A consumer brand wants a floor robot for flats with hard floors, rugs and pets. A contract manufacturer will build it, and it will be sold with a docking station that already exists. The product is a round robot vacuum with two spinning mops, which sweeps, vacuums and wipes in one pass and finds its own way. Owners complain of robots that jam under sofas, drag wet pads over rugs and need a screwdriver to clear hair. It must also stop at stairs.

| Need | Target or limit |
|---|---|
| Volume | 50,000 a year |
| Furniture clearance | passes under 95 mm |
| Turning | on the spot between chair legs 400 mm apart |
| Mass | 4.2 kg at most |
| Door sills | 18 mm |
| Travel speed | at least 0.25 m/s |
| Rating | 14.4 V, 80 W |
| Run at full power | 50 min |
| Suction at the fan | at least 4,500 Pa |
| Dust | 300 ml, 200 g |
| Water on board | 60 ml |
| Pads on the floor | 12 N together |
| Pads over rugs | lifted at least 8 mm |
| Bin, filter, roller, pads | removed without tools |
| Safety | IEC 60335-2-2; battery IEC 62133-2 |
| Factory price, without station | €95 |

The robot backs into the station's round seat, of 165 mm radius. Places are measured from the seat's centre and the floor; left and right are as seen on the robot's underside, front up.

| Station interface | Place |
|---|---|
| Charging, 20 V, 3 A | 34 mm to each side, 71 mm high |
| Emptying nozzle | left rear, 137° from straight ahead, 68.5 mm high |
| Water nozzle | 106.5 mm right, 69 mm high |
| Wash trays, for 130 mm pads | 65 mm to each side, 99.5 mm behind |

**Design reasoning**

## What the flat and the station settle

The seat's radius fixes the body: 165 mm radius in front, 163.5 mm behind. The wash trays fix the pads, which stick out of the rear quarters. Turning about the axle, they reach 181 mm, so the robot needs 362 mm.

The load cases are wet wiping at full power, climbing a sill, and driving over a rug with the pads up. I allow 3.7 kg, or 36 N.

## Fitting it under 95 mm

| Question | Taken | Alternative | Why it loses |
|---|---|---|---|
| Lidar | sunk behind a slot, beam at 71 mm | turret on the lid | needs about 4 mm under its beam and 7 mm over it: 85 + 11 = 96 mm, without a cap |
| Battery | across the front | mid-body, with the bin in front | 410 g goes 100 mm back for about 110 g of bin that comes forward, so the centre of mass shifts 8 mm back, to the axle or behind it |
| Mop motors | lying, with worms | upright | 30.5 mm of can above the gears, plus 9 mm of lift, hits the tank at 58 mm |
| Pad lift | one carrier, one gear motor | a lift for each pad | a second motor, driver and sensor, against the price aim |

The body comes to 85 mm. The sunk lidar sees about 210°, less the shadows of four slim pillars and two screw bosses, so the robot must turn to map what lies behind it.

## How hard the pads may press

The pads stand behind the wheels and lift the body off them. Moments about the trailing caster, with the centre of mass an estimated 4 mm ahead of the axle and 2.3 N on the roller:

- 8.5 N on the pads: (36.3×115 − 2.3×95 − 8.5×215.5)/119 = 17.8 N on the wheels, 8.9 N each.
- 12 N: 5.8 N each, which is less than the 6 N with which spring and arm press each wheel down. The body would rise off its stops.

Ballast over the axle that restores 8.9 N brings the robot to 4.4 kg, over the limit. About 0.3 kg would just do for springs and grip, but would leave only 0.2 kg under the limit and the mop motors hardly any torque to spare. At 12 N the discs would also draw about 5 W more, 2 × 0.05 N m × 18.8/s at the drive's 40% efficiency, and take the robot from 79 to 84 W. I take 8.5 N and miss the target. My question to the buyer: is 8.5 N enough, or may the robot weigh 4.4 kg plus the nose ballast, carry stronger mop motors and draw 84 W to reach 12 N?

## Wheels that follow the floor

Each 68 mm wheel hangs on an arm that drops 25 mm. The motor lies in the arm's pivot, where it hardly adds to the moving mass. A spring stretched from 48 to 80 mm pulls with about 9 N. On a 32.5 mm lever against a 60 mm arm that gives 5 N at the tyre, plus 1 N from the arm's weight. At full drop about 4 N is left.

Four spur stages give 55:1. At 85 rpm the robot travels at 0.068π × 85/60 = 0.30 m/s. Standing pads, roller and rolling drag ask for about 6.5 N. The motors give 2 × 0.2 N m/0.034 m = 11.8 N, and grip at a friction of 0.6 allows 10.7 N. At 0.2 N m the last pinion's teeth see 14 N/(5.2×0.8×0.25) = 13 MPa. A jam at 0.72 N m raises that to 48 MPa, near the yield of damp nylon; the driver's current limit allows no more. That leaves no margin for repeated jams, so before release the limit must come down or the last pinion and its wheel grow wider.

## Turning and lifting the mops

With 4.25 N on a pad, friction of 0.6 and a mean radius of 46 mm, a disc needs 0.12 N m. A brushed motor of 7 mN m gives about 0.17 N m through a 13:1 worm and a 3:1 spur stage, at 180 rpm. At 12 N the need would be 0.17 N m, with next to nothing in hand.

Both drives sit in one carrier on two 5 mm steel pins. A crank of 5.5 mm throw raises it 9 mm above floor level. The load of about 14 N asks for 0.077 N m at most, and the gear motor is rated 0.12 N m. The carrier can also sink 2 mm, so the pads follow hollows.

## From the floor to the vents

The 38 mm roller floats on a pivot 41.5 mm behind its axis: 5 mm up, 2 mm down. A 6.6:1 train turns it at 1,300 rpm with 0.045 N m. A folded bellows joins the floating housing to a fixed elbow. Air then passes a flap of 0.5 mm rubber, the bin, an 84 × 25 mm filter, the fan and a closed exhaust duct. The 186 vents of 2.4 mm have 840 mm² together, more than the bin's 54 × 12 mm inlet.

The bin's whole floor is a door. A baffle makes the station draw from that floor instead of from under the lid. The tank's standpipe drains a surplus onto the right mop disc, clear of the electronics.

## Materials and processes

At 50,000 a year steel moulds pay, and one of each suffices.

| Pieces | Material | Process and what it asks |
|---|---|---|
| Chassis, bottom cover, upper shell | PC-ABS V0, since they enclose the pack | injection moulded; 0.6° draft, slides for vents and slots |
| Bumper and strip | PC-ABS | moulded |
| Lid, windows, bin, its lid and door | PC | moulded |
| Wheel arms, hoods, mop carrier, gear cases | PA6-GF30, for stiff bearing seats | moulded; even walls |
| Gears | acetal running against PA6 | moulded; worm wheels hobbed |
| Wheel hubs, tyres | acetal, TPU | tyre moulded over hub |
| Ducts, roller housing, guard, mop discs | ABS | moulded |
| Tank | PP | moulded, lid welded |
| Worms | brass C360 | turned |
| Wheel axles, caster stem | steel C10C | headed, zinc plated |
| Charging contacts | phosphor bronze | stamped, nickel plated |
| Roller vanes; bellows, keys | EPDM; silicone | pressed in moulds |
| Seals; flaps; pads | foam; EPDM; fabric | die cut |

Bought: motors, fan, lidar, camera, sensors, pump, filter, ball bearings and pack. The run asks for 80 W × 50/60 h = 67 Wh; eight 18650 cells hold 14.4 V × 5.2 Ah = 75 Wh. The fan is rated 5,500 Pa.

## Wires and hoses

The main board lies over the battery with sockets near its edges. Looms from the rear run between fences on the wheel hoods or beside the right hood, clear of springs and gears. Leads to arms, roller and mop carrier have slack. Two silicone tubes run from the pump to drip points over the discs.

## Building and opening it

1. Arms go into the chassis, and hoods close their bearings. The chassis is turned over for the hood screws while nothing on it is loose.
2. Roller unit, elbow, sensors, mop unit, ducts, fan and tank follow, then lidar and board.
3. The upper shell is plugged in while held 100 mm above its seat, then screwed from below.
4. Bumper, battery and bottom cover come next; roller, guard, caster, brush, discs and lid come last.

The owner lifts the lid off magnets, pinches two latches to take the bin, slides two more to free the roller, and pulls the discs off magnets and the side brush off its shaft. The battery lies behind the side brush and 11 screws.

## Verdict on each target

| Target | Verdict |
|---|---|
| Volume | served by moulded, headed, stamped and die-cut pieces |
| 95 mm clearance | met, 85 mm |
| 400 mm turning | met, 362 mm; the side brush's bristles reach farther and bend |
| 4.2 kg | 3.7 kg allowed, plus at most 0.5 kg of nose ballast; to be weighed |
| 18 mm sill | not shown; it passes under the bumper at 19.7 mm and meets the cover's ramp, but on a square edge a smooth 68 mm wheel would need a friction of √(34² − 16²)/16 = 1.9, against 0.6, so the 1.5 mm tread grooves must hook it; their hold and the body's drag on the sill are to be worked out, then tested, and if they fall short, the tread must deepen or the wheels grow |
| 0.25 m/s | met, 0.30 m/s |
| 14.4 V, 80 W | 5.5 A × 14.4 V = 79 W; to be tested |
| 50 min | 56 min from a new pack; to be tested |
| 4,500 Pa | met by the fan's rating, 5,500 Pa; leaks to be tested |
| 300 ml, 200 g dust | missed in use: about 340 ml in all beside the filter, but only some 170 ml, or 170 × 200/300 = 113 g, below the inlet's lower edge; level dust of 300 ml would stand about 3 mm over inlet and filter and choke both. The other 130 ml would need 130 ml/85 cm² = 15 mm more height, a body of 100 mm, so the buyer must say whether 170 ml will do between emptyings at the station; a flap opening inward keeps what piles up higher from falling out of the inlet, at some cost in air flow; filling and lifting out to be tested |
| 60 ml water | met, about 69 ml up to the standpipe |
| 12 N on pads | missed, 8.5 N |
| 8 mm lift | 9 mm when level; missed when the robot tips back onto its skid, 4 mm; ballast in the nose must hold the caster down, its size and room to be worked out for brisk starts and deep pile, within the 0.5 kg left under the mass limit, and its effect to be tested on rugs |
| No tools | met for these four; a screw in the side brush would call for a screwdriver to clear the hair under it, so a bead in its soft hub snaps 0.26 mm behind the corners of the hexagon shaft; its hold and the pull that frees it are to be tested |
| Stairs | six downward sensors; to be tested |
| Station | met, by position: contacts 34 mm to each side and 71 mm high, emptying port at 137° and 68.5 mm, filler 106.5 mm right and 68.75 mm high, pads 65 mm to each side and 99.5 mm behind; sealing and contact to be tested |
| Safety standards | to be tested |
| €95 | not costed; all pieces and bought units must be priced before release; brushed motors, moulded gears and the single lift serve it |

Weak spots:

- The pieces alone count up to about 3.2 kg. If the robot ends that light, each wheel carries about 6.5 N, barely above its spring; it would then need ballast over the axle or softer wheel springs.
- With the pads up, the centre of mass is only 2 to 8 mm ahead of the axle. A skid catches a backward tilt at 1.8°.
- The worm slides at π × 6.4 mm × 117/s = 2.4 m/s on acetal, so wear needs a life test.
- Charging at 1 A takes over five hours.

I have yet to draw the nose ballast; the model below lacks it. I won't release it before the ballast is in, the last wheel gears have a margin in a jam, the sill climb is shown, all parts are priced and the buyer has answered on the pads and the dust.

design.py (build123d, millimetres) builds the pieces and their assembly, and ends with product, the parts list, where each made piece names the folder of its shop programs. Part 1 of 5:

FILE: design.py
"""Robot vacuum with two spinning mops. The front is -y; left is -x, the side of the side brush."""

import math
from functools import cache

from build123d import *


SIDES = (-1, 1)  # left, right
CUT = Mode.SUBTRACT
WALL = 2
DRAFT = 0.6  # degrees, on moulded walls deeper than SHALLOW unless they name their own
SHUT_OFF = 3.2  # degrees, on the edges of openings where the mould's halves slide shut on each other
SHALLOW = 3
CORNER_R, THIN_CORNER_R = 1, 0.8  # inside corners of mouldings, about half their wall
PLAY = 0.2  # between mouldings that move on each other
PRESS = 0.04  # what a moulded seat is smaller than its steel part
PIN_PRESS = 0.02  # the same for thin pins in filled nylon or PC
BACKLASH = 0.12
LEAD_IN = 0.3
GATE_SINK = 0.5  # how far a face is set back, so that the scar of its gate touches nothing


def polar(radius, angle, centre=(0, 0)):
    return centre[0] + radius * math.cos(math.radians(angle)), centre[1] + radius * math.sin(math.radians(angle))


def rim(radius, bearing):
    """A place by its angle from straight ahead, positive to the right."""
    return polar(radius, bearing - 90)


def both(*places):
    return [(side * x, y) for x, y in places for side in SIDES]


# Screws: thread, head, pilot hole, medium and coarse clearance hole, boss and the spigot on it
BIG = dict(d=2.9, head=5.5, high=2.4, pilot=2.3, clear=3.2, coarse=3.6, boss=6, spigot=4.8)
SMALL = dict(d=2.2, head=4.2, high=1.8, pilot=1.75, clear=2.5, coarse=2.8, boss=5, spigot=3.8)
SPIGOT_L, SPIGOT_EAR = 1, 2.6  # how far a spigot stands proud, and the thickness of the ear that it locates
SPIGOT_SLOT = 1  # the second spigot's seat is so much longer toward the first

# Body
BODY_R = 165
REAR_R = 163.5
HEIGHT = 85
CLEARANCE = 10  # under the flat of the belly
FLAT_R = 128  # from here the belly rises as a cone
BELLY_SLOPE = 0.29
FLOOR, FLOOR_TOP = 19.5, 22  # the chassis plate
NOSE_R = 148  # its front edge
LEDGE = (146, 153.2, 24)  # inner and outer radius and top of the ledge over the bumper's strip
SHOULDER = [(153, 4.5), (170, 23)]  # the slant on which the rear wall begins
DECK, DECK_TOP = 80, 82.5
DECK_R = 153.5
FRONT_FOOT = 36  # of the shell's wall behind the bumper
FRONT_NOTCHES = [(0, 60, 56), (-76, 17, 61), (-62, 20, 63), (62, 20, 63)]  # for camera, wall sensor and wheel hoods: bearing, width at the top, top
SHELL_WALL, REAR_WALL = 3, 2.5
REAR_RIM, RIM_TOP = [(119, 134), (143, 150.5)], 34  # the bearings between which a rim locates the shell
FLOOR_RIBS = [  # from, to and top of each rib and its mirror image
    ((30, -108), (30, -94), 32), ((60, -114), (60, -94), 32), ((30, -108), (60, -108), 31), ((30, -108), (21, -108), 31),
    ((18, 28.5), (18, 58), 26), ((0, 42), (54.5, 42), 26), ((144, 24), (144, 38), 32),
]
SHELL_POSTS = both((60, -118), (144, 20), (84, 127))
SHELL_JOINT = 60  # where chassis posts and shell bosses meet
MAGNETS = both((100, -90), (135, 25))
MAGNET_D, MAGNET_H, LID_MAGNET_H = 6, 3, 1

# Bottom cover
COVER_R, COVER_REAR_R, COVER_WALL = 154, 150, 2.5
COVER_STEP_Y, COVER_END_Y, COVER_MIDDLE_Y = 4, 54.5, 40
COVER_SCREWS = [*both((42, -134), (52, -98), (146, 3), (120, 48)), (-84, -64.5), (104.5, -76.5), (0, 34)]
COVER_RIBS = [(0, -96, 92), (-52, -108, 24), (52, -108, 24), (70, -97, 16)]  # middle and length
MOUND = [(14, 8.6), (34, 11.6), (52, FLOOR)]  # radius and height of the swell round the side brush
LABEL = [(-44.5, -96.5), (39.5, -96.5), (44.5, -91.5), (44.5, -48), (-44.5, -48)]
WHEEL_OPENING = [(138, -42.5), (119, -42.5), (118.5, -38.5), (96.5, -38.5), (96.5, 36), (106.5, 42.5), (123.5, 42.5), (123.5, 32), (138, 32)]
ROLLER_BAY = (-92.5, 92.5, -48.8, 26.2)
SKID = [(11.5, 131.5), (13, 156), (30, 159), (30, 170)]  # half of the skid between the pads
SKID_SOLE = [(125, 15), (145, 4.5), (151, 4.5), (165, 23)]  # in y and z; it catches a backward tilt while the lifted pads are still 4 mm clear

# Bumper
BUMPER_Z, BUMPER_TOP, BAND_Z = 19.7, 84, 32
BUMPER_INNER_R, BUMPER_WALL, BUMPER_FLANGE_R, BUMPER_END_Y = 162.2, 2.4, 157, -1
SILL_Z, SILL_R = 21.2, 149
BUMPER_TRAVEL = 3
NOSE_STOPS, NOSE_STOP_TOP, NOSE_STOP_GAP = both((18, -143)), 38.5, 0.1  # roots of two ribs that back the bumper under its window
GATE_TAB = (-7, 7, -158.3, -150)  # between them the ledge reaches as far forward for the gate, whose scar stays clear of the bumper
STRIP_R, STRIP_TOP, STRIP_SCREW_R = 151.5, 21.7, 159.8
STRIP_SCREWS = [rim(STRIP_SCREW_R, side * bearing) for bearing in (9, 27, 45, 63.5, 86) for side in SIDES]
STRIP_NOTCHES = [(10.5, 25), (-25, -10.5), (67, 81.5), (-81.5, -67), (-53, -47)]
STRIP_LUG = (145, 153, -14, -8)  # holds the bumper against its springs
LIDAR_SLOT, SLOT_HALVES = (67, 75), (126, 150)  # bottom and top; half its width in the shell and in the bumper
PILLAR_BEARING = 21
FRONT_PANE = (62, 17, 47.5)  # width, height, height of its middle
FRONT_BORDER, LENS_X, LENS_D = (67, 22, 45.5), 22, 12  # the sunk field round it, and the windows of camera and line laser
SIDE_PANE, SIDE_PANE_BEARING = (30, 25, 53.5), -76
BUMPER_SPRING = dict(x=92, z=29.5, y=-129, outer=7, wire=0.45, coils=7, fitted=16, free=24)
BARRIERS, LIFT_BARRIER = both((76, -117)), (25, 99)  # light barriers of bumper and mop lift
BARRIER_EAR, BARRIER_EAR_Z = 6.5, 4
BARRIER_SCREWS = [*((x, y + BARRIER_EAR) for x, y in BARRIERS), (LIFT_BARRIER[0], LIFT_BARRIER[1] - BARRIER_EAR)]

# Rear wall, top and what lies under the lid
REAR_PANE = (124, 25, 65.5)
VENTS = dict(d=2.4, columns=31, pitch=4.8, rows=6, lowest=28, rise=3.2)
PORT_FIELD, FIELD_DEPTH = (96, 124.5, 55.5, 80), 0.8  # sunk round the emptying port and the filling port, for the station's seals
CONTACT = dict(bearing=168, r=150, z=74, wide=20, high=6, thick=0.5, reach=13.8, tail=5, bend=1.5)
KEYS, KEY_D = both((16, -69)), 12
PANEL = (56, 23)
KEY_BOARD, KEY_BOARD_Z, KEY_BOARD_SCREWS = (-36, 58, -79, -59), 73, both((31, -69))
CAMERA_SWITCH = (41, -69)
POWER_SWITCH, POWER_SWITCH_Z = (52, -24), 77
SERVICE_PORT, SERVICE_SIZE = (51, -51), (22, 14)  # passes the 10.6 x 8.5 grip of a USB micro-B plug
DECK_FIELDS = both((43, 105))

# Sensors, boards and battery
CLIFFS = [(side * bearing, radius) for bearing, radius in ((17, 150), (75, 151), (113.5, 154)) for side in SIDES]
CLIFF_L, CLIFF_W, CLIFF_Z, CLIFF_TOP, CLIFF_BEVEL = 31, 9, 19.2, 26, 15
CLIFF_EARS, CLIFF_PEG_D = both((CLIFF_L / 2 + 2.3, 0)), 1.6
CLIFF_LEGS = [(side * bearing, radius) for bearing, radius in ((PILLAR_BEARING, 149), (70, 149), (110, 156.5), (117, 156.5)) for side in SIDES]
CLIFF_TABS = [side * bearing for bearing in (13, 80.3) for side in SIDES]  # on the other ends of the four front cases
CARPET_SENSOR, CARPET_D = (-34, -124), 15
LIDAR, LIDAR_Z, LIDAR_HEAD_Z, LIDAR_POSTS = (0, -122), 49, 64, both((30, -136), (30, -108))
CAMERA_POSTS, CAMERA_Z = both((14, -139.5)), 44
CAMERA_BACK, CAMERA_DEPTH, LENS_L = CAMERA_POSTS[0][1] - 4, 8.5, 3  # the lenses stay clear of the window when a knock bends the bumper
IR_SENSORS = [(SIDE_PANE_BEARING, 145.5, 60), (180, 148.5, 74)]  # wall and dock: bearing, radius and height of the screw
ANTENNA, ANTENNA_SIZE = (70, -108), (36, 12)
SPEAKER = (91, -95)
BATTERY, BATTERY_Y, BAY_ROOF, BAY_WALL = (135, 38, 38), -73, 52.5, 2.5
BATTERY_SOCKET, SOCKET_SIZE, SOCKET_STUB = (77, -72), (12, 10, 6), (9, 6)  # under the plate, beside the bay
PACK_PLUG, PLUG_DEPTH = (9.6, 12, 3.8), 6  # on the pack's lead
BOARD, BOARD_Z, BOARD_T, BOARD_SCREWS = (-90, 90, -100, -48), 60, 1.6, both((62, -90), (62, -57))
PLUGS = {  # the middle of each socket on the main board
    "battery": (-14, -62.5), "switch": (10, -62.5), "keys": (-33, -52.5), "roller": (-50, -52.5), "contacts": (-75, -52.5), "fan": (74, -52.5),
    "usb": (46.5, -52), "service": (56, -51.3), "left wheel": (-85.5, -62), "right wheel": (85.5, -62), "left sensors": (-85.5, -84), "right sensors": (85.5, -84),
    "left mop": (-78, -62), "pump": (-78, -70.5), "dock sensor": (-78, -78), "wall sensor": (-78, -85.5), "side brush": (-78, -93),
    "right mop": (78, -62), "lift": (78, -73.5), "bin switch": (78, -84), "level sensor": (78, -91.5),
    "carpet sensor": (-52, -95.5), "lidar": (-41, -95.5), "camera": (50, -96), "antenna": (43.7, -88.5), "speaker": (70, -93),
}
KEY_PLUG = (-1, -63.2)  # under the key board
MOTOR_TABS, MOTOR_THREAD_L = 7.5, 4  # from the axis; how far a screw may go in
EAR = 1.5  # thickness of the bought units' lugs

# Drive wheels. The arm's pieces are drawn with x rearward, y up and z outward, from the pivot and the arm's inner face.
WHEEL_D, WHEEL_W, WHEEL_X, WHEEL_Y = 68, 21, 108.5, 3
TREAD_BLOCKS, TREAD_GROOVE, TREAD_DEPTH, HUB_R = 20, 3.5, 1.5, 30
ARM_X, ARM_W, ARM_SPLIT, ARM_WALL = 119.5, 15, 10.5, 1.7
PIVOT_Y, PIVOT_Z, ARM_SWING = -57, 37, 25
SLEEVE_R, SLEEVE_L = 14, 26.5  # round the motor; the arm swings on it
WHEEL_STAGES = [(0.5, 12, 32), (0.6, 14, 36), (0.8, 12, 32), (0.8, 12, 36)]  # module, pinion, wheel: 55 to 1
SHIFT = 0.3  # of every pinion; its wheel is shifted back as far
WHEEL_LEVELS = (2.1, 6.7, 7.1, 12.3)  # the two planes of gears
ARM_BENDS = (20, 10)  # the train arches over the bottom cover
AXLE_D, AXLE_FROM, AXLE_TO, AXLE_HEAD = 5, -20, 11.2, (8, 1.6)
AXLE_TIP_D, AXLE_STEP = 4.5, -12.65  # thinner, so that its knurl passes the bushes
BUSH_D, BUSH_L, BUSH_Z = 9, 5, (-12.5, -3.3)
GEAR_PIN_D, GEAR_PIN_L, GEAR_PIN_Z = 2, 14, 0.4
GEAR_PIN_PLAY = 0.15  # in the arm's cover, which goes over all three at once
WHEEL_MOTOR = dict(d=24.4, long=31, shaft=2, reach=7.5, boss=6.4, screws=8.5, thread=3)
LEVER, LEVER_W = 32.5, 6
WHEEL_SPRING = dict(x=127.5, outer=7.5, wire=0.8, coils=42, fitted=80, free=48)
SPRING_PEG, HOOK_NOTCH = 3.6, (0.8, 1.2)  # lever's peg and hood's post, and depth and width of the notch in which each hook lies
SPRING_POST = (WHEEL_SPRING["x"], PIVOT_Y + SPRING_PEG + WHEEL_SPRING["fitted"])
HOOD = [(93.8, -73.5), (137.1, -73.5), (137.1, 33.7), (125.2, 33.7), (125.2, 41.2), (93.8, 41.2)]
HOOD_WALL, HOOD_ROOF, HOOD_HUMP = 1.7, 60, 69.5
CABLE_CHANNEL, CHANNEL_H = (96.5, 110.5, -14, 20), 6.5  # two fences on each hood keep the leads from the rear off the springs and gears
SPRING_FENCE = (132.2, 133.6, -58, -28)  # and a third keeps those of the side sensors off the lever
HOOD_SCREWS = [(97, -75.8), (127.7, 36.2), (139.5, -12)]  # the first locates the hood, beside the arm's bearing
SADDLES = [(93.9, 96.1), (116.8, 119.2)]
SADDLE_W, PIVOT_PLAY = 33, 0.12
VANE = dict(inner=29.8, outer=35.4, reach=13.5, foot=28, thick=2)  # leaves the drop barrier when the wheel hangs 13 mm down
DROP_BARRIER, DROP_EAR = (ARM_X + VANE["thick"] / 2, -63.6), -9

# Caster
CASTER, CASTER_RECESS_D, CASTER_TRAIL = (0, -124), 48, 8
CASTER_D, CASTER_END_D, CASTER_W, CASTER_PIN_D = 25, 20, 21, 3
FORK_R, FORK_Z, FORK_RIM, FORK_ROOF, FORK_TOP = 23.3, 7, 21, 27, 33
FORK_LIP = 18  # ahead of the wheel the bowl ends in a land, not a feather edge
FORK_CHEEKS, CASTER_GROOVES = (36, 21), 4
STEM_D, STEM_NECK_D, STEM_NECK, STEM_TOP = 5, 4.3, (45.2, 46.8), 48.6
WELL_ROOF, SOCKET_TOP = FORK_TOP + 0.3 + 2.5, 39.5  # the stiff bore ends here, and four fingers go on to the neck
SOCKET_SLIT = 1  # between the fingers' roots
BEAD_TOP = STEM_NECK[1] - 0.7  # above it the fingers' bead slopes at 45 degrees, so that the caster pulls out for cleaning

# Side brush
BRUSH, BRUSH_R, BRUSH_ANGLE = (-106, -92.5), 70, 27
BRUSH_HUB_R, BRUSH_ARM_R, BRUSH_ARM_D, BRUSH_Z = 13, 34.5, 5.2, 5
BRUSH_COLLAR, BRUSH_GROOVE = (5.8, 3), (24.8, 27.4, 0.8)  # diameter and length at each arm's end; diameters and depth round the hub
TUFT_D, TUFT_DEPTH, BRUSH_HEX = 2.5, 7, 6
BRUSH_BEAD, BRUSH_NECK = (6.4, 9.2, 9.5), (6.1, 8.9, 9.9)  # diameter, bottom and top of the hub's bead, and of the groove in the shaft's corners behind which it snaps
BRUSH_MOTOR, BRUSH_POSTS, BRUSH_POST_Z = (-87, -95), [(-116, -80), (-102, -107.5), (-75.5, -83)], 28

# Roller unit. Its gears are drawn with x rearward, y up and z to the right, from the gear plate's left face.
ROLLER_Y, ROLLER_Z, ROLLER_D = -21, 19, 38
ROLLER_X, ROLLER_L, VANES, VANE_TWIST = -68, 146, 6, 45
TUBE_D, TUBE_WALL, SQUARE, ROLLER_PIN_D = 20, 2, 6, 4
CHAMBER_R = 20
UNIT = (-90.5, 90.5, -45.4, 24.5)
PLATE_X = -74  # the seam between gear case and guard
GUARD_Z, RAMP_Y, RAMP_Z = 4, 17.5, 7.8
GUARD_NOSE = [(UNIT[2], CLEARANCE + 0.2), (-37, GUARD_Z)]  # the ramp by which a sill lifts the unit, in y and z
NOSE_TOP = [(-36.3, GUARD_Z + WALL), (UNIT[2], CLEARANCE + 2.7)]  # its upper face
MOUTH = (-71, 79.5, -36, -5)
LIP_SECTION = [(MOUTH[3] + y, GUARD_Z + WALL + z) for y, z in ((-0.9, -5.5), (-0.1, -5.5), (0, 0), (3.4, 0), (3.4, 1), (-1, 1))]
LIP_ENDS = (MOUTH[0] + 0.4, MOUTH[1] - 0.4)
GUARD_BEVEL = [(-41.5, 7.4), (MOUTH[2], GUARD_Z + 0.8)]  # ahead of the mouth, in y and z
GUARD_LATCHES = [(-35.5, 11.2), (42.5, 11.2)]
THUMB_RECESS, THUMB_RECESS_W = [(RAMP_Y + 0.5, GUARD_Z), (20.3, RAMP_Z - 1.1)], 46  # in the ramp behind each latch, in y and z
GUARD_MARKS = [(x, 10.5) for x in (-68, -6.5, 13.5, 75.5)]
GUARD_TABS, TAB_T = (-50, 8, 66), 1.9
FLOAT_PIVOT, FLOAT_PIN_D, FLOAT_PIN_X = (20.5, 16.9), 5, 95
FLOAT_ANGLE, FLOAT_SINK = 7, 3  # degrees up and down from where the roller lies on a level floor: 5 mm and 2 mm at its axis
FLOAT_LUG, FLOAT_COLLAR = (-0.8, 5), (6.8, 1.7)
THROAT, THROAT_TOP = (-22, 36, -31.5, -14.5), 43.5
BELLOWS = dict(top=54.5, collar=2.3, folds=2, deep=4, wall=1, lip=1.3, stretch=0.4)
COLLAR_GROOVE = dict(rim=0.9, wide=1.5, deep=0.9)  # behind the rims of throat and elbow, for the lips of the bellows
ELBOW_Z, ELBOW_FACE, ELBOW_BEND, ELBOW_SCREWS = 57.2, -8.3, 11, [(-12, -51.4), (26, -51.4)]
INLET, INLET_SEAL = (-20, 34, 59, 71), (3.4, 3.5)  # the seal's width and thickness
INLET_FLAP = dict(thick=0.5, lap=2, top=76.5, droop=30)  # lap over the inlet's edges, and angle under the level when open
ROLLER_STAGES, ROLLER_LEAN = [(0.8, 12, 37), (0.8, 14, 30)], 104  # 6.6 to 1
ROLLER_LEVELS = (-13.7, -9.5, -9.1, -4.6)
ROLLER_MOTOR = dict(d=27.7, long=37.8, shaft=2.3, reach=16, boss=10, screws=8, thread=2.5)
CASE_SCREWS = [(-44, 16.9), (10, 13)]
END_BLOCK = (80.5, 88.2, 14)  # from, to, width

# Latches of guard and bin, drawn from the outer face of the plate that they lie in
LATCH_W, LATCH_Y, LATCH_Z, LATCH_TIP, TONGUE_W, LATCH_TRAVEL = 30, (-5.5, 6.3), (2.1, 7.7), 13, 19.5, 2.6
LATCH_WINDOW, LATCH_RECESS_W = (26.5, 13.6), 42
LATCH_BACK = 8.85  # to here the bed and keeper shut a latch off from the inside of the bin
LATCH_SPRING = dict(outer=3.8, wire=0.35, coils=6, fitted=7.5, free=11, y=-2.6, z=5.6)

# Mops
MOP, PAD_D, PILE_HOLE_D, MOP_HUB_D, MOP_WELL_R = (65, 99.5), 129.6, 34, 30, 68
PILE_T, BACKING_T, TAPE_T, TAPE_HOLE_D = 5, 1, 1, 72
DISC_Z = PILE_T + BACKING_T + TAPE_T
DISC_D, DISC_T, MOP_HEX, MOP_HEX_TOP = 124, 2, 8, 24.2
MOP_LIFT, MOP_SINK = 9, 2  # above the floor's level and below it, so that the springs keep pressing
MOP_MAGNET, MOP_MAGNET_Z, STEM_PIN = (5, 5), 26.6, (4, 12)
WATER_R = 32  # the drips fall on this circle of the disc
NOZZLES = both(polar(WATER_R, 209, MOP))
MOP_MODULE, WORM_STARTS, WORM_WHEEL_TEETH, MOP_STAGE, MOP_LEAN = 0.8, 2, 26, (0.8, 12, 36), 20  # 39 to 1
WORM_PITCH_D, WORM_L, WORM_GROOVE, WORM_GRIP, WORM_BORE_L = 6.4, 10, 1.42, 0.02, 8.5
WORM_COLLAR, WORM_BEARING, JOURNAL_GRIP = (4.2, 1.5), dict(bore=3, outer=7, wide=3), 0.005  # a 683 carries the worm's far end and its thrust
WORM_WHEEL_W, WORM_PINION_W = 4, 5.6
MOP_MOTOR = dict(d=24.4, flats=19, long=30.5, shaft=2.3, reach=15, boss=7, gap=12)
CARRIER = [(47.5, 82), (82.2, 82), (82.2, 58), (111.8, 58), (111.8, 109), (104, 120.5), (47.5, 120.5)]
CARRIER_Z, BRIDGE_Z, CARRIER_TOP, BRIDGE_Y = 23, 27.5, 44, (103, 120.5)
CARRIER_SCREWS = [(57, 122.3), (113.6, 68), (45.7, 87), (92, 122.3)]
MOP_BEARINGS = [dict(bore=15, outer=24, wide=5, z=18), dict(bore=8, outer=16, wide=5, z=37)]  # 6802 and 688
MOP_SEAL = dict(outer=21, wide=3, z=14)
GUIDES, GUIDE_D, GUIDE_L, GUIDE_Z = both((43, MOP[1])), 5, 60, 20.4
GUIDE_SLOT = 0.8  # the right guide's bore is so much longer across, so that the two pitches needn't agree
MOP_SPRING = dict(outer=7.5, wire=0.6, coils=12, fitted=24, free=32.5, z=46)  # with the unit's weight, 8.5 N on the pads
CRANK_Y, CRANK_Z, CRANK_PIN_D, LIFT_POSTS, LIFT_TOP, LIFT_GEARBOX = 95, 29, 4, both((10.8, 88)), 36, 14

# Bin, air and water
BIN = [(-73, -6), (76, -6), (76, 60), (-59, 60), (-68, 69), (-92, 45), (-73, 3)]
BIN_BODY, BIN_Z, BIN_NOSE_Z, BIN_RIM, BIN_WALL = (-73, 73, -6, 60), 34, 56.5, 80.3, 2
BIN_FOOT = [(-6, 46), (0, 40), (0, 38), (57.4, 38), (57.4, 39.5), (60, 44.5)]  # the open bottom, and the ramps that slide past the seals, in y and z
DOOR, DOOR_T, DOOR_RIB, DOOR_GASKET = (-72.8, 72.8, -0.3, 57.7), 2.4, 5, (3.3, 2.2)  # the gasket's width and thickness
DOOR_HINGE, DOOR_SWING, KNUCKLE_D, DOOR_PIN = (-75.6, BIN_Z + DOOR_T), 120, 4.8, (2, 28)  # in x and z
HINGE_LUGS, KNUCKLES = [(18, 20.6), (43.4, 46)], [(20.8, 25), (39, 43.2)]  # along y
CATCH = dict(y=29, wide=14, inner=73.3, thick=1.5, hook=74.2, z=48, top=54, bend=6)  # the door's tab springs over a wedge on the bin
BAFFLE = (-45, 33, 52)  # x, y and lower edge of the shaft through which the station draws from the bin's floor
BIN_SWITCH = (62, 14)  # a Hall switch under the tray sees the magnet in the door
WELL_WALLS = [((49, 90, 70), 45), ((-100, -32, 24), BIN_NOSE_Z)]  # left, right and rear end of each wall beside the bin, and its foot
TRAY = [(-75.7, 2.5), (78.7, 2.5), (78.7, 62.5), (-75.7, 62.5), (-75.7, 51), (-85, 51), (-85, 13), (-75.7, 13)]  # the floor of the well
TRAY_LEGS = both((26, 33))
BIN_LATCHES = [(0, 5), (0, 49)]
FILTER, FILTER_SEAT, FILTER_DEPTH, SPONGE_T = (-42, 42, 46, 71), 58.95, 14, 4
PORT = dict(bearing=-137, z=68.5, wide=26, high=18.6, mouth=20)  # the station empties the bin through it
FLAP = dict(long=32, high=23.6, thick=1.5, tongue=(26, 18), hole=(24, 16))
FAN, FAN_R, FAN_Z, FAN_TOP, FAN_EYE_D = (0, 111), 34.5, 49.5, 67, 30
FAN_MOTOR, FAN_OUTLET, FAN_WALL = (36, 42), (-2.5, 27.5, 138.5, 153.5), 1.5  # the motor's diameter and foot; the outlet faces down
FAN_POSTS, FAN_POST_Z = [polar(38, angle, FAN) for angle in (158, 225, 315)], 46.5
PLENUM, PLENUM_Z, DUCT_Z, DUCT_TOP, DUCT_POSTS = (-47, 47, 64, 76.3), 40, 68, 78.3, both((38, 70.2))
EXHAUST, EXHAUST_Z, EXHAUST_WALL, EXHAUST_POSTS, MUFFLER_T = (-77.5, 77.5, 130, 170), 46, 1.5, both((69, 126.3)), 4
TANK = [(50, 66), (82, 66), (82, 47), (131, 47), (131, 84), (116, 109.4), (88, 109.4), (72, 126), (50, 126)]
TANK_Z, TANK_RIM, TANK_WALL, TANK_POSTS, TANK_OUTLET = 58, 78, 1.6, [(62, 73), (121, 80)], (122, 56)
FILLER, FILLER_POCKET, POCKET_Y = (106.5, TANK[5][1], 68.75), (20, 21.5), 112
OVERFLOW, OVERFLOW_Z, OVERFLOW_BORE = (120, 90), 76, 2.4  # a standpipe vents the tank, and drains a surplus onto the right mop
LEVEL_SENSOR, STRIP_SENSOR = (104, 45.6, 72.5), (14, 8, 2.5)  # in a pocket outside the front wall
PUMP_POSTS, PUMP_POST_Z = [(-75, 71), (-47, 71)], 26
PUMP_INLET, PUMP_OUTLETS, NIPPLE_L = (-68, 60.5, 27), [(-58, 74.5, 37.3), (-58, 67.5, 37.3)], 6

# Bought units, from their data sheets
ROCKER_SWITCH_L = 21  # rim length, in front of the panel
ROCKER_SWITCH_W = 15  # rim width
ROCKER_SWITCH_RIM = 2  # rim thickness
ROCKER_SWITCH_CUT_L = 19.2  # cut-out length
ROCKER_SWITCH_CUT_W = 13  # cut-out width
ROCKER_SWITCH_PANEL_MIN = 0.8  # thinnest panel
ROCKER_SWITCH_PANEL_MAX = 2.5  # thickest panel
ROCKER_SWITCH_DEPTH = 12.5  # body depth behind the panel's front, without the tabs
ROCKER_SWITCH_TILT = 10  # tilt of the rocker to either side
ROCKER_SWITCH_TAB_W = 4.8  # width of the push-on tabs
ROCKER_SWITCH_TAB_L = 7.5  # length of the tabs
ROCKER_SWITCH_TABS = [[0, 0], [7, 0]]  # tabs' places, x and y
SPEAKER_D = 28  # outside diameter
SPEAKER_H = 5  # depth over all
SPEAKER_RIM = 2  # width of the gasket on the rim
SPEAKER_RIM_H = 0.6  # gasket thickness
SPEAKER_TRAY = 2.6  # basket depth, rim to floor
SPEAKER_FLOOR = 22  # diameter of the basket's floor
SPEAKER_CUP = 13.5  # magnet cup diameter
SPEAKER_VENT = 2.2  # vents in the floor


def centre_distance(module, pinion, wheel):
    return module * (pinion + wheel) / 2


def direction(start, end):
    return math.degrees(math.atan2(end[1] - start[1], end[0] - start[0]))


def wheel_train():
    """The five shafts in a wheel arm, from the motor to the axle."""
    steps = [centre_distance(*stage) for stage in WHEEL_STAGES]
    first = polar(steps[0], ARM_BENDS[0])
    second = polar(steps[1], ARM_BENDS[1], first)
    axle = (WHEEL_Y - PIVOT_Y, WHEEL_D / 2 - PIVOT_Z)
    span = math.dist(second, axle)
    rise = math.degrees(math.acos((steps[2] ** 2 + span**2 - steps[3] ** 2) / (2 * steps[2] * span)))
    return [(0, 0), first, second, polar(steps[2], direction(second, axle) + rise, second), axle]


def meshing(shafts, stages, first=0):
    """How each gear of a train is turned so that its teeth stand in the gaps of the one before."""
    turns = [first]
    for start, end, (_, pinion, wheel) in zip(shafts, shafts[1:], stages):
        line = direction(start, end)
        turns.append(line + 180 + 180 / wheel - (turns[-1] - line) * pinion / wheel)
    return turns


WHEEL_SHAFTS = wheel_train()
WHEEL_TURNS = meshing(WHEEL_SHAFTS, WHEEL_STAGES)
ARM_RADII = [SLEEVE_R, *(module * (wheel / 2 + 1 - SHIFT) + 0.9 + ARM_WALL for module, _, wheel in WHEEL_STAGES)]
ARM_SCREWS = [polar(ARM_RADII[shaft] + out, angle, WHEEL_SHAFTS[shaft]) for shaft, angle, out in ((4, -124, 2.4), (0, 118, 2.3), (4, 50, 2.3))]
WHEEL_MOTOR_SCREWS = [polar(side * WHEEL_MOTOR["screws"], ARM_BENDS[0] + 90) for side in SIDES]
ROLLER_SHAFTS = [polar(sum(centre_distance(*stage) for stage in ROLLER_STAGES[k:]), ROLLER_LEAN, (ROLLER_Y, ROLLER_Z)) for k in range(3)]
ROLLER_TURNS = meshing(ROLLER_SHAFTS, ROLLER_STAGES)
ROLLER_MOTOR_SCREWS = [polar(side * ROLLER_MOTOR["screws"], ROLLER_LEAN - 90, ROLLER_SHAFTS[0]) for side in SIDES]
CASE_PILLAR = polar(9.3, ROLLER_LEAN, ROLLER_SHAFTS[0])
WORM_WHEEL = polar(centre_distance(*MOP_STAGE), MOP_LEAN, MOP)
LEAD_ANGLE = math.degrees(math.asin(WORM_STARTS * MOP_MODULE / WORM_PITCH_D))
WORM_LEAD = math.pi * WORM_PITCH_D * math.tan(math.radians(LEAD_ANGLE))
WORM_WHEEL_R = WORM_WHEEL_TEETH * WORM_LEAD / WORM_STARTS / (2 * math.pi)
WORM_X = WORM_WHEEL[0] + WORM_WHEEL_R + WORM_PITCH_D / 2
WORM_Z = CARRIER_Z + WALL + MOP_MOTOR["flats"] / 2
MOP_MOTOR_Y = WORM_WHEEL[1] - MOP_MOTOR["gap"]
WORM_BEARING_Y = WORM_WHEEL[1] + WORM_L / 2 + WORM_COLLAR[1]


# Outlines


def rect(x0, x1, y0, y1, radius=0, inset=0):
    with BuildSketch(mode=Mode.PRIVATE) as outline:
        with Locations(((x0 + x1) / 2, (y0 + y1) / 2)):
            Rectangle(abs(x1 - x0) - 2 * inset, abs(y1 - y0) - 2 * inset)
        if radius > max(inset, 0):
            fillet(outline.vertices(), radius - inset)
    return outline.sketch


def pad(place, wide, high, radius=0):
    return rect(place[0] - wide / 2, place[0] + wide / 2, place[1] - high / 2, place[1] + high / 2, radius)


def shape(corners, radius=0, inset=0, side=1):
    """A polygon with round corners, drawn in by inset; side -1 gives its mirror image."""
    corners = [(side * x, y) for x, y in corners]
    if sum(a[0] * b[1] - b[0] * a[1] for a, b in zip(corners, corners[1:] + corners[:1])) < 0:
        corners.reverse()
    with BuildSketch(mode=Mode.PRIVATE) as outline:
        Polygon(*corners, align=None)
        if inset:
            offset(amount=-inset, kind=Kind.INTERSECTION)
        if radius:
            fillet(outline.vertices(), radius)
    return outline.sketch


def discs(places, d):
    with BuildSketch(mode=Mode.PRIVATE) as outline:
        with Locations(*places):
            Circle(d / 2)
    return outline.sketch


def disc(d, place=(0, 0)):
    return discs([place], d)


def pill(place, wide, high):
    with BuildSketch(mode=Mode.PRIVATE) as outline:
        with Locations(place):
            SlotOverall(wide, high)
    return outline.sketch


def rib(start, end, thick=1.6):
    return Pos(*start) * Rot(0, 0, direction(start, end)) * rect(0, math.dist(start, end), -thick / 2, thick / 2)


def hexagon(flats):
    with BuildSketch(mode=Mode.PRIVATE) as outline:
        RegularPolygon(flats / 2, 6, major_radius=False)
    return outline.sketch


def chain(centres, radii):
    """Circles joined by their common tangents, as a gear case wraps its gears."""
    with BuildSketch(mode=Mode.PRIVATE) as outline:
        for centre, radius in zip(centres, radii):
            add(disc(2 * radius, centre))
        for a, b, ra, rb in zip(centres, centres[1:], radii, radii[1:]):
            line, spread = direction(a, b), math.degrees(math.acos((ra - rb) / math.dist(a, b)))
            add(shape([polar(ra, line - spread, a), polar(rb, line - spread, b), polar(rb, line + spread, b), polar(ra, line + spread, a)]))
    return outline.sketch


def sector(inner, outer, start, end):
    """A part of a ring about the body's middle, between two bearings."""
    fan = [rim(2 * outer, start + (end - start) * k / 4) for k in range(5)]
    return (disc(2 * outer) - disc(2 * inner)) & shape([(0, 0), *fan])


def on_rim(radius, bearing, z=0):
    """A frame with x along the rim and y inward."""
    return Pos(*rim(radius, bearing), z) * Rot(0, 0, bearing)


def teeth(module, count, shift=0, helix=0):
    """Involute teeth of 20 degrees, the first one on +x; of a helical gear, the section across its axis."""
    slant = math.cos(math.radians(helix))
    pressure, pitch = math.atan(math.tan(math.radians(20)) / slant), module * count / 2 / slant
    base, root, tip = pitch * math.cos(pressure), pitch - module * (1.25 - shift), pitch + module * (1 + shift)
    half = (module * (math.pi / 2 / slant + 2 * shift * math.tan(pressure)) - BACKLASH / 2) / (2 * pitch) + math.tan(pressure) - pressure
    foot = max(base, root)

    def flank(radius, side, tooth):
        roll = math.acos(min(base / radius, 1))
        return polar(radius, 360 * tooth / count + side * math.degrees(half - math.tan(roll) + roll))

    edges = []
    for tooth in range(count):
        for side in SIDES:
            edges.append(Edge.make_three_point_arc(*(flank(radius, side, tooth) for radius in (foot, (foot + tip) / 2, tip))))
            if foot > root:
                edges.append(Edge.make_line(flank(root, side, tooth), flank(foot, side, tooth)))
        edges += [Edge.make_line(flank(tip, -1, tooth), flank(tip, 1, tooth)), Edge.make_line(flank(root, 1, tooth), flank(root, -1, tooth + 1))]
    return Face(Wire(edges))


# Features


def tapered(outline, z0, z1, angle=DRAFT):
    """An outline extruded from z0 to z1, narrowing on its way by the draft."""
    solids = []
    for face in (face for each in (outline if isinstance(outline, list) else [outline]) for face in each.faces()):
        solid = Solid.extrude(face.moved(Pos(0, 0, z0)), (0, 0, z1 - z0))
        if angle and abs(z1 - z0) > SHALLOW + 0.01:
            walls = [wall for wall in solid.faces() if abs(wall.normal_at().Z) < 0.5]
            solid = solid.draft(walls, Plane((0, 0, z0), z_dir=(0, 0, z1 - z0)), angle)
        solids.append(solid)
    return solids


def drafted(outline, z0, z1, mode=Mode.ADD, angle=DRAFT):
    add(tapered(outline, z0, z1, angle), mode=mode)


def rounded(solids, z, radius):
    """Solids with their edges at height z rounded; taken away, they leave a floor with round corners."""
    return [solid.fillet(radius, solid.edges().filter_by_position(Axis.Z, z - 0.01, z + 0.01).filter_by(Plane.XY)) for solid in solids]


def cored(outline, mouth, floor, radius=CORNER_R):
    add(rounded(tapered(outline, mouth, floor), floor, radius), mode=CUT)


def straight(outline, z0, z1, mode=Mode.ADD):
    add(tapered(outline, z0, z1, 0), mode=mode)


def waisted(outline, z0, waist, z1):
    """A through opening that widens both ways from where the mould's halves meet."""
    add(tapered(outline, waist, z0, -DRAFT) + tapered(outline, waist, z1, -DRAFT), mode=CUT)


def along_x(outline, x0, x1):
    """An outline in (y, z), extruded along x."""
    return [Plane.YZ * solid for solid in tapered(outline, x0, x1, 0)]


def along_y(outline, y0, y1):
    """An outline in (x, z), extruded along y."""
    return [Plane.XZ * solid for solid in tapered(outline, -y0, -y1, 0)]


def revolved(profile, place=(0, 0)):
    """A profile of (radius, z) turned about an upright axis."""
    return Pos(*place) * Solid.revolve(Plane.XZ * shape(profile).face(), 360, Axis.Z)


def bosses(places, screw, root, mouth, depth=None):
    """Screw bosses from root to mouth, cored from the mouth with a lead-in."""
    drafted(discs(places, screw["boss"]), root, mouth)
    pilots(places, screw, mouth, math.copysign(depth or abs(root - mouth), root - mouth))


def pilots(places, screw, mouth, depth):
    radius, way = screw["pilot"] / 2, math.copysign(1, depth)
    tip = radius - abs(depth) * math.tan(math.radians(DRAFT))
    profile = [(0, mouth), (radius + LEAD_IN, mouth), (radius, mouth + LEAD_IN * way), (tip, mouth + depth), (0, mouth + depth)]
    add([revolved(profile, place) for place in places], mode=CUT)


def spigots(places, screw, face, depth):
    """Spigots on the first two screw bosses locate what is screwed to the face; all pilot holes end depth from their tips."""
    rise = math.copysign(SPIGOT_L, depth)
    straight(discs(places[:2], screw["spigot"]), face, face - rise)
    pilots(places[:2], screw, face - rise, depth)
    if places[2:]:
        pilots(places[2:], screw, face, depth - rise)


def spigot_seats(places, screw, face, back):
    """A round seat for the first spigot and a slot for the second, so that their pitches needn't agree; further screws pass coarse holes."""
    first, second, *others = places
    floor, lead, seat = face + math.copysign(SPIGOT_L, back - face), math.copysign(LEAD_IN, back - face), screw["spigot"] + 0.1

    def slot(d):
        return Pos(*second) * Rot(0, 0, direction(first, second)) * pill((0, 0), d + SPIGOT_SLOT, d)

    straight([disc(screw["clear"], first), slot(screw["clear"]), *(disc(screw["coarse"], place) for place in others)], face, back, CUT)
    bores([first], seat, face, floor)
    straight(slot(seat), face, floor, CUT)
    add(Solid.extrude_taper(slot(seat + 2 * LEAD_IN).face().moved(Pos(0, 0, face)), (0, 0, lead), 45), mode=CUT)


def seats(places, d, floor, mouth):
    """Press seats of bushes and bearings: straight for a short way from the floor, then opening as a lead-in."""
    radius, grip = (d - PRESS) / 2, floor + math.copysign(SHALLOW, mouth - floor)
    add([revolved([(0, floor), (radius, floor), (radius, grip), (radius + 0.15, mouth), (0, mouth)], place) for place in places], mode=CUT)


def bores(places, d, mouth, floor):
    """Plain holes with a lead-in, for what is pressed or glued in."""
    lead = math.copysign(LEAD_IN, floor - mouth)
    add([revolved([(0, mouth), (d / 2 + LEAD_IN, mouth), (d / 2, mouth + lead), (d / 2, floor), (0, floor)], place) for place in places], mode=CUT)


def nipples(places, root, tip, floor, bore=1.2):
    """Hose nipples for silicone tube: 2 x 3 on the small bore, 3 x 5 on the large."""
    drafted(discs(places, bore + 2.1), root, tip, angle=2)
    drafted(discs(places, bore), tip, floor, CUT, angle=-DRAFT)


def circles(builder, d, z):
    """The round edges of one diameter at one height."""
    edges = builder.edges().filter_by(GeomType.CIRCLE).filter_by_position(Axis.Z, z - 0.01, z + 0.01)
    return edges.filter_by(lambda edge: abs(2 * edge.radius - d) < 0.05)


def mirrored(part, plane):
    with BuildPart() as image:
        add(part.mirror(plane))
    return image.part


# Body


def belly_z(radius):
    return CLEARANCE + max(radius - FLAT_R, 0) * BELLY_SLOPE


def belly(lift=0):
    """All that lies above the underside."""
    return revolved([(0, CLEARANCE + lift), (FLAT_R, CLEARANCE + lift), (BODY_R, belly_z(BODY_R) + lift), (BODY_R, 30), (0, 30)])


def cover_seat(place):
    """The height at which a screw of the bottom cover bears."""
    return min(round(belly_z(math.hypot(*place) + 3) + 2.8, 1), FLOOR - 1.8)


def rear_outline(radius, inset=0):
    (x0, y0), (x1, y1) = SHOULDER
    return disc(2 * (radius - inset)) & shape([(-x0, y0), (x0, y0), (x1, y1), (x1, 200), (-x1, 200), (-x1, y1)], inset=inset)


def cover_outline(inset=0):
    front = disc(2 * (COVER_R - inset)) & rect(-200, 200, -200, COVER_STEP_Y - inset)
    rear = disc(2 * (COVER_REAR_R - inset)) & rect(-200, 200, -200, COVER_END_Y - inset)
    outline = (front + rear).face()
    steps = [corner for corner in outline.vertices() if abs(corner.Y - COVER_STEP_Y + inset) < 0.01 and abs(corner.X) < COVER_REAR_R - inset]
    outline = Sketch([outline.fillet_2d(3.5 + min(inset, 0), steps)])
    return outline - discs(both(MOP), 2 * (MOP_WELL_R + inset)) - rect(-MOP[0], MOP[0], COVER_MIDDLE_Y - inset, 200)


def cliff_holes(grow, cliffs=CLIFFS):
    return [on_rim(radius, bearing) * pad((0, 0), CLIFF_L + 2 * grow, CLIFF_W + 2 * grow) for bearing, radius in cliffs]


def cliff_bevels(cliffs):
    return tapered(cliff_holes(PLAY + 0.1, cliffs), CLIFF_Z, CLEARANCE, -CLIFF_BEVEL)


def wings(inset):
    """The cone of the belly, carried on behind the bottom cover beside each pad."""
    outline = (disc(2 * (160.5 - inset)) & rear_outline(REAR_R, inset + 0.2)) - rect(-100, 100, 0, 200)
    outline = outline - cover_outline(-0.4 - inset) - discs(both(MOP), 2 * (MOP_WELL_R + inset))
    if inset:
        outline -= cliff_holes(inset + 1.4)
    outlines = [face for face in outline.faces() if face.area > 40]
    return [piece for solid in tapered(outlines, FLOOR_TOP if inset else FLOOR, CLEARANCE) for piece in (solid & belly(inset)).solids()]


def skid(inset):
    outline = shape([*SKID, *[(-x, y) for x, y in reversed(SKID)]], inset=inset).face()
    for corners, radius in ((slice(2, 4), 7 + inset), (slice(0, 2), 9.5 - inset)):
        outline = outline.fillet_2d(radius, outline.vertices().sort_by(Axis.Y)[corners])
    sole = shape([*SKID_SOLE, (SKID_SOLE[-1][0], 40), (SKID_SOLE[0][0], 40)], 5 - inset, inset)
    with BuildPart(mode=Mode.PRIVATE) as body:
        drafted(outline & disc(2 * (161 - inset)), FLOOR_TOP if inset else FLOOR, 0)
        add(along_x(sole, -40, 40), mode=Mode.INTERSECT)
    return body.part


def hollow_posts(places, top):
    """Tall posts that are screwed from below, through their length."""
    drafted(discs(places, 10.4), FLOOR_TOP, top)
    drafted(discs(places, 7), FLOOR, top - WALL, CUT)
    straight(discs(places, BIG["clear"]), top - WALL, top, CUT)


def pivot_bore(x):
    """The bore that fits a wheel arm's drafted sleeve at x, in y and z."""
    return disc(2 * (SLEEVE_R - (ARM_X - x) * math.tan(math.radians(DRAFT))) + PIVOT_PLAY, (PIVOT_Y, PIVOT_Z))


def saddle(side, x0, x1):
    """The lower half of one of a wheel arm's two bearings."""
    wall = tapered(rect(side * x0, side * x1, PIVOT_Y - SLEEVE_R - 0.1, PIVOT_Y - SLEEVE_R + SADDLE_W - 1.8), FLOOR_TOP, PIVOT_Z - 4)[0]
    return wall.cut(*along_x(pivot_bore(x1), side * 90, side * 125))

def make_chassis():
    with BuildPart() as chassis:
        straight(disc(2 * NOSE_R) + rear_outline(REAR_R), FLOOR, FLOOR_TOP)
        fillet(chassis.edges().group_by(Axis.Z)[0].sort_by(Axis.Y)[-1], 1.8)
        add([*wings(0), skid(0)])
        add([*wings(WALL), skid(WALL)], mode=CUT)
        ledge = sector(*LEDGE[:2], -88, 88) - [shape(HOOD, inset=-0.3, side=side) for side in SIDES]
        straight(ledge + rect(*GATE_TAB), FLOOR_TOP, LEDGE[2])
        ear_seats = [on_rim(radius, bearing) * pad(ear, 3.8, 5) for bearing, radius in CLIFFS[4:] for ear in CLIFF_EARS]
        straight(ear_seats, FLOOR_TOP, LEDGE[2])
        straight([on_rim(radius, bearing) * discs(CLIFF_EARS, CLIFF_PEG_D) for bearing, radius in CLIFFS], LEDGE[2], CLIFF_TOP)
        # rubbing strips over the mop discs
        strips = [Pos(*centre) * Rot(0, 0, turn) * sector(39, 41.4, -25, 25) for centre in both(MOP) for turn in (0, 120, 240)]
        straight(strips, FLOOR, DISC_Z + DISC_T + MOP_LIFT + 0.1)

        # battery bay and caster well
        bay = (-BATTERY[0] / 2 - 1, BATTERY[0] / 2 + 1, BATTERY_Y - BATTERY[1] / 2 - 1, BATTERY_Y + BATTERY[1] / 2 + 1)
        drafted(rect(*bay, radius=2, inset=-BAY_WALL), FLOOR_TOP, BAY_ROOF + WALL)
        fillet(chassis.edges(Select.LAST).group_by(Axis.Z)[0], CORNER_R)
        drafted(disc(CASTER_RECESS_D + 7, CASTER), FLOOR_TOP, WELL_ROOF)
        drafted(disc(9.4, CASTER), WELL_ROOF, SOCKET_TOP)
        straight(pad(CASTER, 46, 1.6) + pad(CASTER, 1.6, 46), WELL_ROOF, WELL_ROOF + SHALLOW)
        drafted(disc(STEM_D + 2.3, CASTER), SOCKET_TOP, STEM_NECK[1] - 0.3)
        # the bumper's middle stops
        pushed_in = disc(2 * bumper_r(FLOOR_TOP), (0, BUMPER_TRAVEL + NOSE_STOP_GAP))
        drafted([rect(x - WALL / 2, x + WALL / 2, -BODY_R, y) & pushed_in for x, y in NOSE_STOPS], FLOOR_TOP, NOSE_STOP_TOP)
        # bosses of the bottom cover
        for place in COVER_SCREWS:
            mouth = cover_seat(place) + 1.8
            add(tapered(disc(5.6, place), FLOOR_TOP, mouth + 9.8) + (tapered(disc(BIG["boss"], place), FLOOR, mouth) if mouth < FLOOR - 0.1 else []))
        add([saddle(side, *span) for side in SIDES for span in SADDLES])
        # seats of the bumper springs, rests and sockets of the bin's tray, holder of the speaker
        spring = BUMPER_SPRING
        seat = spring["y"] + spring["fitted"]
        troughs = [rect(side * spring["x"] - 5.5, side * spring["x"] + 5.5, seat - 7, seat + WALL) - pad((side * spring["x"], seat - 5), 7.4, 10) for side in SIDES]
        drafted(troughs, FLOOR_TOP, spring["z"] + 4)
        drafted([pad((side * 55, 44), WALL, 26) + pad((side * 55, 50), 14, WALL) for side in SIDES], FLOOR_TOP, BIN_Z - WALL)
        straight(discs(TRAY_LEGS, BIG["boss"] + 3), FLOOR_TOP, FLOOR_TOP + WALL)
        bores(TRAY_LEGS, BIG["boss"], FLOOR_TOP + WALL, FLOOR_TOP)
        drafted(disc(SPEAKER_D + 3.4, SPEAKER) - disc(SPEAKER_D + 0.1, SPEAKER), FLOOR_TOP, FLOOR_TOP + 3)

        # rim and ribs
        reach = REAR_R - REAR_WALL - 0.15
        drafted([sector(reach - WALL, reach, *(side * bearing for bearing in span)) for side in SIDES for span in REAR_RIM], FLOOR_TOP, RIM_TOP)
        for start, end, top in FLOOR_RIBS:
            drafted([rib(*ends) for ends in zip(both(start), both(end))], FLOOR_TOP, top)

        # room for the mop unit to sink, and for its crank
        straight([shape(CARRIER, 3.5, inset=-0.4, side=side) for side in SIDES], CARRIER_Z - MOP_SINK - 0.2, FLOOR_TOP, CUT)
        straight(rect(-7, 7, CRANK_Y + 3.5, BRIDGE_Y[0] + 6), FLOOR_TOP - 1.2, FLOOR_TOP, CUT)

        # posts for what is screwed in
        hollow_posts(SHELL_POSTS, SHELL_JOINT)
        hollow_posts(TANK_POSTS, TANK_Z)
        bosses(BOARD_SCREWS, SMALL, BAY_ROOF + WALL, BOARD_Z)
        bosses(LIDAR_POSTS, BIG, FLOOR_TOP, LIDAR_Z, depth=10)
        drafted(discs(LIDAR_POSTS, 2.8), FLOOR, LIDAR_Z - 12, CUT)
        bosses(DUCT_POSTS, BIG, FLOOR_TOP, PLENUM_Z)
        bosses(EXHAUST_POSTS, SMALL, FLOOR_TOP, EXHAUST_Z, depth=10)
        bosses(ELBOW_SCREWS, SMALL, FLOOR_TOP, BAY_ROOF + WALL, depth=6)
        bosses(CAMERA_POSTS, SMALL, WELL_ROOF, CAMERA_Z)
        bosses(BRUSH_POSTS, SMALL, FLOOR_TOP, BRUSH_POST_Z)
        bosses(LIFT_POSTS, SMALL, FLOOR_TOP, LIFT_TOP)
        straight([pad((0, y), 14, 1.6) for y in (CRANK_Y + 0.85, CRANK_Y - LIFT_GEARBOX - 0.85)], FLOOR_TOP, FLOOR_TOP + 0.9)
        bosses(PUMP_POSTS, SMALL, FLOOR_TOP, PUMP_POST_Z, depth=5.5)
        bosses(BARRIER_SCREWS, SMALL, FLOOR_TOP, FLOOR_TOP + BARRIER_EAR_Z, depth=5.5)
        drafted([pad(place, 7, WALL) + pad(place, WALL, 7) for place in FAN_POSTS], FLOOR_TOP, FAN_POST_Z)
        drafted(discs(FAN_POSTS, 2.4), FAN_POST_Z, FAN_Z + 2.5)
        drafted(discs(GUIDES, 8.6), FLOOR_TOP, BRIDGE_Z - MOP_SINK)
        bores(GUIDES, GUIDE_D - PRESS, BRIDGE_Z - MOP_SINK, GUIDE_Z)
        nipples(NOZZLES, FLOOR_TOP, FLOOR_TOP + NIPPLE_L, FLOOR)
        nipples([OVERFLOW], FLOOR_TOP, FLOOR_TOP + NIPPLE_L, FLOOR, OVERFLOW_BORE)

        # openings
        cored(rect(*bay, radius=2), FLOOR, BAY_ROOF)
        cored(disc(CASTER_RECESS_D + 2, CASTER), FLOOR, FORK_TOP + 0.3)
        add(stem_socket(), mode=CUT)
        add(socket_slits(), mode=CUT)
        inner, outer = SADDLES[0][1] + 0.1, HOOD[1][0] - HOOD_WALL
        well = [(inner, -38.5), (ARM_X - 0.3, -38.5), (ARM_X - 0.3, PIVOT_Y), (outer, PIVOT_Y), (outer, 31.5), (123, 31.5), (123, 39), (inner, 39)]
        lug = (STRIP_LUG[0] - 0.5, 160, STRIP_LUG[2], STRIP_LUG[3] + BUMPER_TRAVEL + 0.5)
        grille = [SPEAKER, *(polar(5 * ring, 60 * k / ring, SPEAKER) for ring in (1, 2) for k in range(6 * ring))]
        straight([rect(*ROLLER_BAY), *(shape(well, side=side) for side in SIDES), *(rect(side * lug[0], side * lug[1], *lug[2:]) for side in SIDES),
                  discs(both(MOP), 29.5), disc(CARPET_D + PLAY, CARPET_SENSOR), disc(11, BRUSH), discs(grille, 3),
                  pad(BATTERY_SOCKET, *(size + PLAY for size in SOCKET_STUB)), discs(TRAY_LEGS, BIG["clear"])], FLOOR, FLOOR_TOP, CUT)
        for side in SIDES:
            spigot_seats([(side * x, y) for x, y in HOOD_SCREWS], BIG, FLOOR_TOP, FLOOR)
        waisted(cliff_holes(PLAY), CLEARANCE, FLOOR_TOP, CLIFF_TOP)
        add(cliff_bevels(CLIFFS[4:]), mode=CUT)
        for mouth in {cover_seat(place) + 1.8 for place in COVER_SCREWS}:
            pilots([place for place in COVER_SCREWS if cover_seat(place) + 1.8 == mouth], BIG, mouth, 8.4)
    return chassis.part


def stem_socket():
    """The caster's stem snaps past a bead at the top of this bore."""
    radius, bead = STEM_D / 2 + 0.05, STEM_NECK_D / 2 + 0.08
    return revolved([(0, FORK_TOP), (radius + 0.08, FORK_TOP), (radius, STEM_NECK[0] - 0.2), (bead, STEM_NECK[0] + 0.4), (bead, BEAD_TOP),
                     (bead + STEM_NECK[1] - BEAD_TOP, STEM_NECK[1]), (0, STEM_NECK[1])], CASTER)


def socket_slits():
    """They part the socket into four fingers, which taper to their tips."""
    return tapered(pad(CASTER, 12, SOCKET_SLIT) + pad(CASTER, SOCKET_SLIT, 12), SOCKET_TOP, STEM_NECK[1], -SHUT_OFF)[0]


def cover_body(inset):
    """The bottom cover as a solid tray; it swells into a mound round the side brush."""
    outline = cover_outline(inset) - cliff_holes(PLAY + inset)
    with BuildPart(mode=Mode.PRIVATE) as body:
        crown, flank, foot = ((radius, z + inset) for radius, z in MOUND)
        with BuildSketch(Plane((*BRUSH, 0), x_dir=(1, 0, 0), z_dir=(0, -1, 0))):
            with BuildLine():
                Polyline(foot, (foot[0], 30), (0, 30), (0, crown[1]), crown)
                ThreePointArc(crown, flank, foot)
            make_face()
        revolve(axis=Axis((*BRUSH, 0), (0, 0, 1)))
        edge = COVER_R - 1.2 * inset
        add(revolved([(0, 8), (edge - 7, 8), (edge + 0.2, FLOOR + 0.5), (0, FLOOR + 0.5)]), mode=Mode.INTERSECT)
        ramp = revolved([(SILL_R - 1, belly_z(SILL_R) - 0.6), (SILL_R - 1, 0), (COVER_R + 1, 0), (COVER_R + 1, FLOOR + 0.2)])
        add(belly(inset) - ramp)
        drafted(outline.faces().sort_by(SortBy.AREA)[-1], FLOOR, 5, Mode.INTERSECT)
    return body.part


def make_bottom_cover():
    with BuildPart() as cover:
        add(cover_body(0))
        add(cover_body(COVER_WALL), mode=CUT)
        inside = CLEARANCE + COVER_WALL
        drafted(rect(*ROLLER_BAY, inset=-1.9), inside, FLOOR)
        # ribs round the battery and a collar under the carpet sensor
        drafted([pad((side * (BATTERY[0] / 2 + 1.2), BATTERY_Y - 2), 1.6, 18) for side in SIDES], inside, inside + 5)
        drafted(disc(CARPET_D + 3.6, CARPET_SENSOR), inside, FLOOR - WALL)
        drafted([pad(place, long, 1.4) for *place, long in COVER_RIBS], inside, FLOOR)
        for seat in {cover_seat(place) for place in COVER_SCREWS}:
            places = [place for place in COVER_SCREWS if cover_seat(place) == seat]
            add([(boss & belly(1)).solid() for boss in tapered(discs(places, 8.8), seat + 1.8, CLEARANCE, -DRAFT)])
            drafted(discs(places, 6), seat, CLEARANCE - 2, CUT, angle=-DRAFT)
            drafted(discs(places, BIG["boss"] + 0.4), seat + 1.8, FLOOR + 1, CUT, angle=-DRAFT)
        straight(discs(COVER_SCREWS, BIG["clear"]), CLEARANCE, FLOOR, CUT)
        waisted([rect(*ROLLER_BAY), disc(CARPET_D + PLAY, CARPET_SENSOR)], 5, CLEARANCE + 1, FLOOR + 1)
        straight([disc(CASTER_RECESS_D, CASTER), disc(12, BRUSH), *(shape(WHEEL_OPENING, 1, side=side) for side in SIDES)], 5, FLOOR, CUT)
        straight(shape(LABEL), CLEARANCE, CLEARANCE + 0.5, CUT)
        straight(disc(BRUSH_GROOVE[1], BRUSH) - disc(BRUSH_GROOVE[0], BRUSH), MOUND[0][1] - 1, MOUND[0][1] + BRUSH_GROOVE[2], CUT)
        add(cliff_bevels(CLIFFS), mode=CUT)
        # beds of the roller unit's pivots and stops
        bed = FLOAT_PIVOT[1] - FLOAT_PIN_D / 2
        sink = (FLOAT_PIVOT[0] - FLOAT_LUG[0]) * math.sin(math.radians(FLOAT_SINK))
        drafted(pad((0, FLOAT_PIVOT[0]), 192, FLOAT_PIN_D + PLAY), bed, FLOOR + 1, CUT, angle=-DRAFT)
        drafted(rect(-96, 96, FLOAT_LUG[0] - 1, FLOAT_LUG[1] + 1), bed - sink, FLOOR + 1, CUT, angle=-DRAFT)
    return cover.part


def shell_outline(inset=0):
    return disc(2 * (DECK_R - inset)) + rear_outline(REAR_R, inset)


def shell_inside(grow=0):
    return [disc(2 * (DECK_R - SHELL_WALL + grow)), rear_outline(REAR_R, REAR_WALL - grow)]


def shell_front():
    """What the wall behind the bumper leaves open at its foot."""
    foot = along_x(shape([(-200, 0), (-2, 0), (-4, FRONT_FOOT), (-200, FRONT_FOOT)]), -200, 200)[0]
    notches = [tapered(on_rim(DECK_R, bearing) * rect(-wide / 2, wide / 2, -45, 7), top, FLOOR_TOP + 1, -SHUT_OFF)[0] for bearing, wide, top in FRONT_NOTCHES]
    return [foot.fuse(*notches)]


def lidar_slot(radius, half, pillar_r, pillar_w):
    """The lidar's view through a wall, on both sides of two pillars."""
    low, high = LIDAR_SLOT
    ring = revolved([(radius - 5, low + 0.5), (radius + 5, low - 1.1), (radius + 5, high + 1.1), (radius - 5, high - 0.5)])
    near, far = (rim(pillar_r, PILLAR_BEARING)[0] + side * pillar_w / 2 for side in SIDES)
    spans = [rect(x0, x1, -170, -20) for x0, x1 in ((-half, -far), (-near, near), (far, half))]
    return [(ring & span).solid() for span in tapered(spans, low - 5, high + 5, 0)]


def shell_slot():
    return lidar_slot(DECK_R, SLOT_HALVES[0], CLIFF_LEGS[0][1], 6.4)


def rear_openings():
    """Exhaust holes, dock window and emptying port."""
    holes = [((column - (VENTS["columns"] - 1) / 2) * VENTS["pitch"], VENTS["lowest"] + row * VENTS["rise"]) for column in range(VENTS["columns"]) for row in range(VENTS["rows"])]
    return [discs(holes, VENTS["d"]), pad((0, REAR_PANE[2]), *REAR_PANE[:2], 3), pad((PORT_MOUTH[0], PORT["z"]), PORT["mouth"], PORT["high"], 3)]


def rear_pockets():
    """The sunk fields round the two ports, and the pocket in which the filling valve sits."""
    x0, x1, z0, z1 = PORT_FIELD
    core = tapered(rear_outline(REAR_R, FIELD_DEPTH), FLOOR_TOP, DECK_TOP)
    left, right = (along_y(rect(side * x0, side * x1, z0, z1, 4), 90, 200)[0].cut(*core) for side in SIDES)
    pocket = along_y(pad(FILLER[::2], *FILLER_POCKET, 4), POCKET_Y, 200) + along_y(disc(9.2, FILLER[::2]), FILLER[1], POCKET_Y)
    return [left, right.fuse(*pocket)]
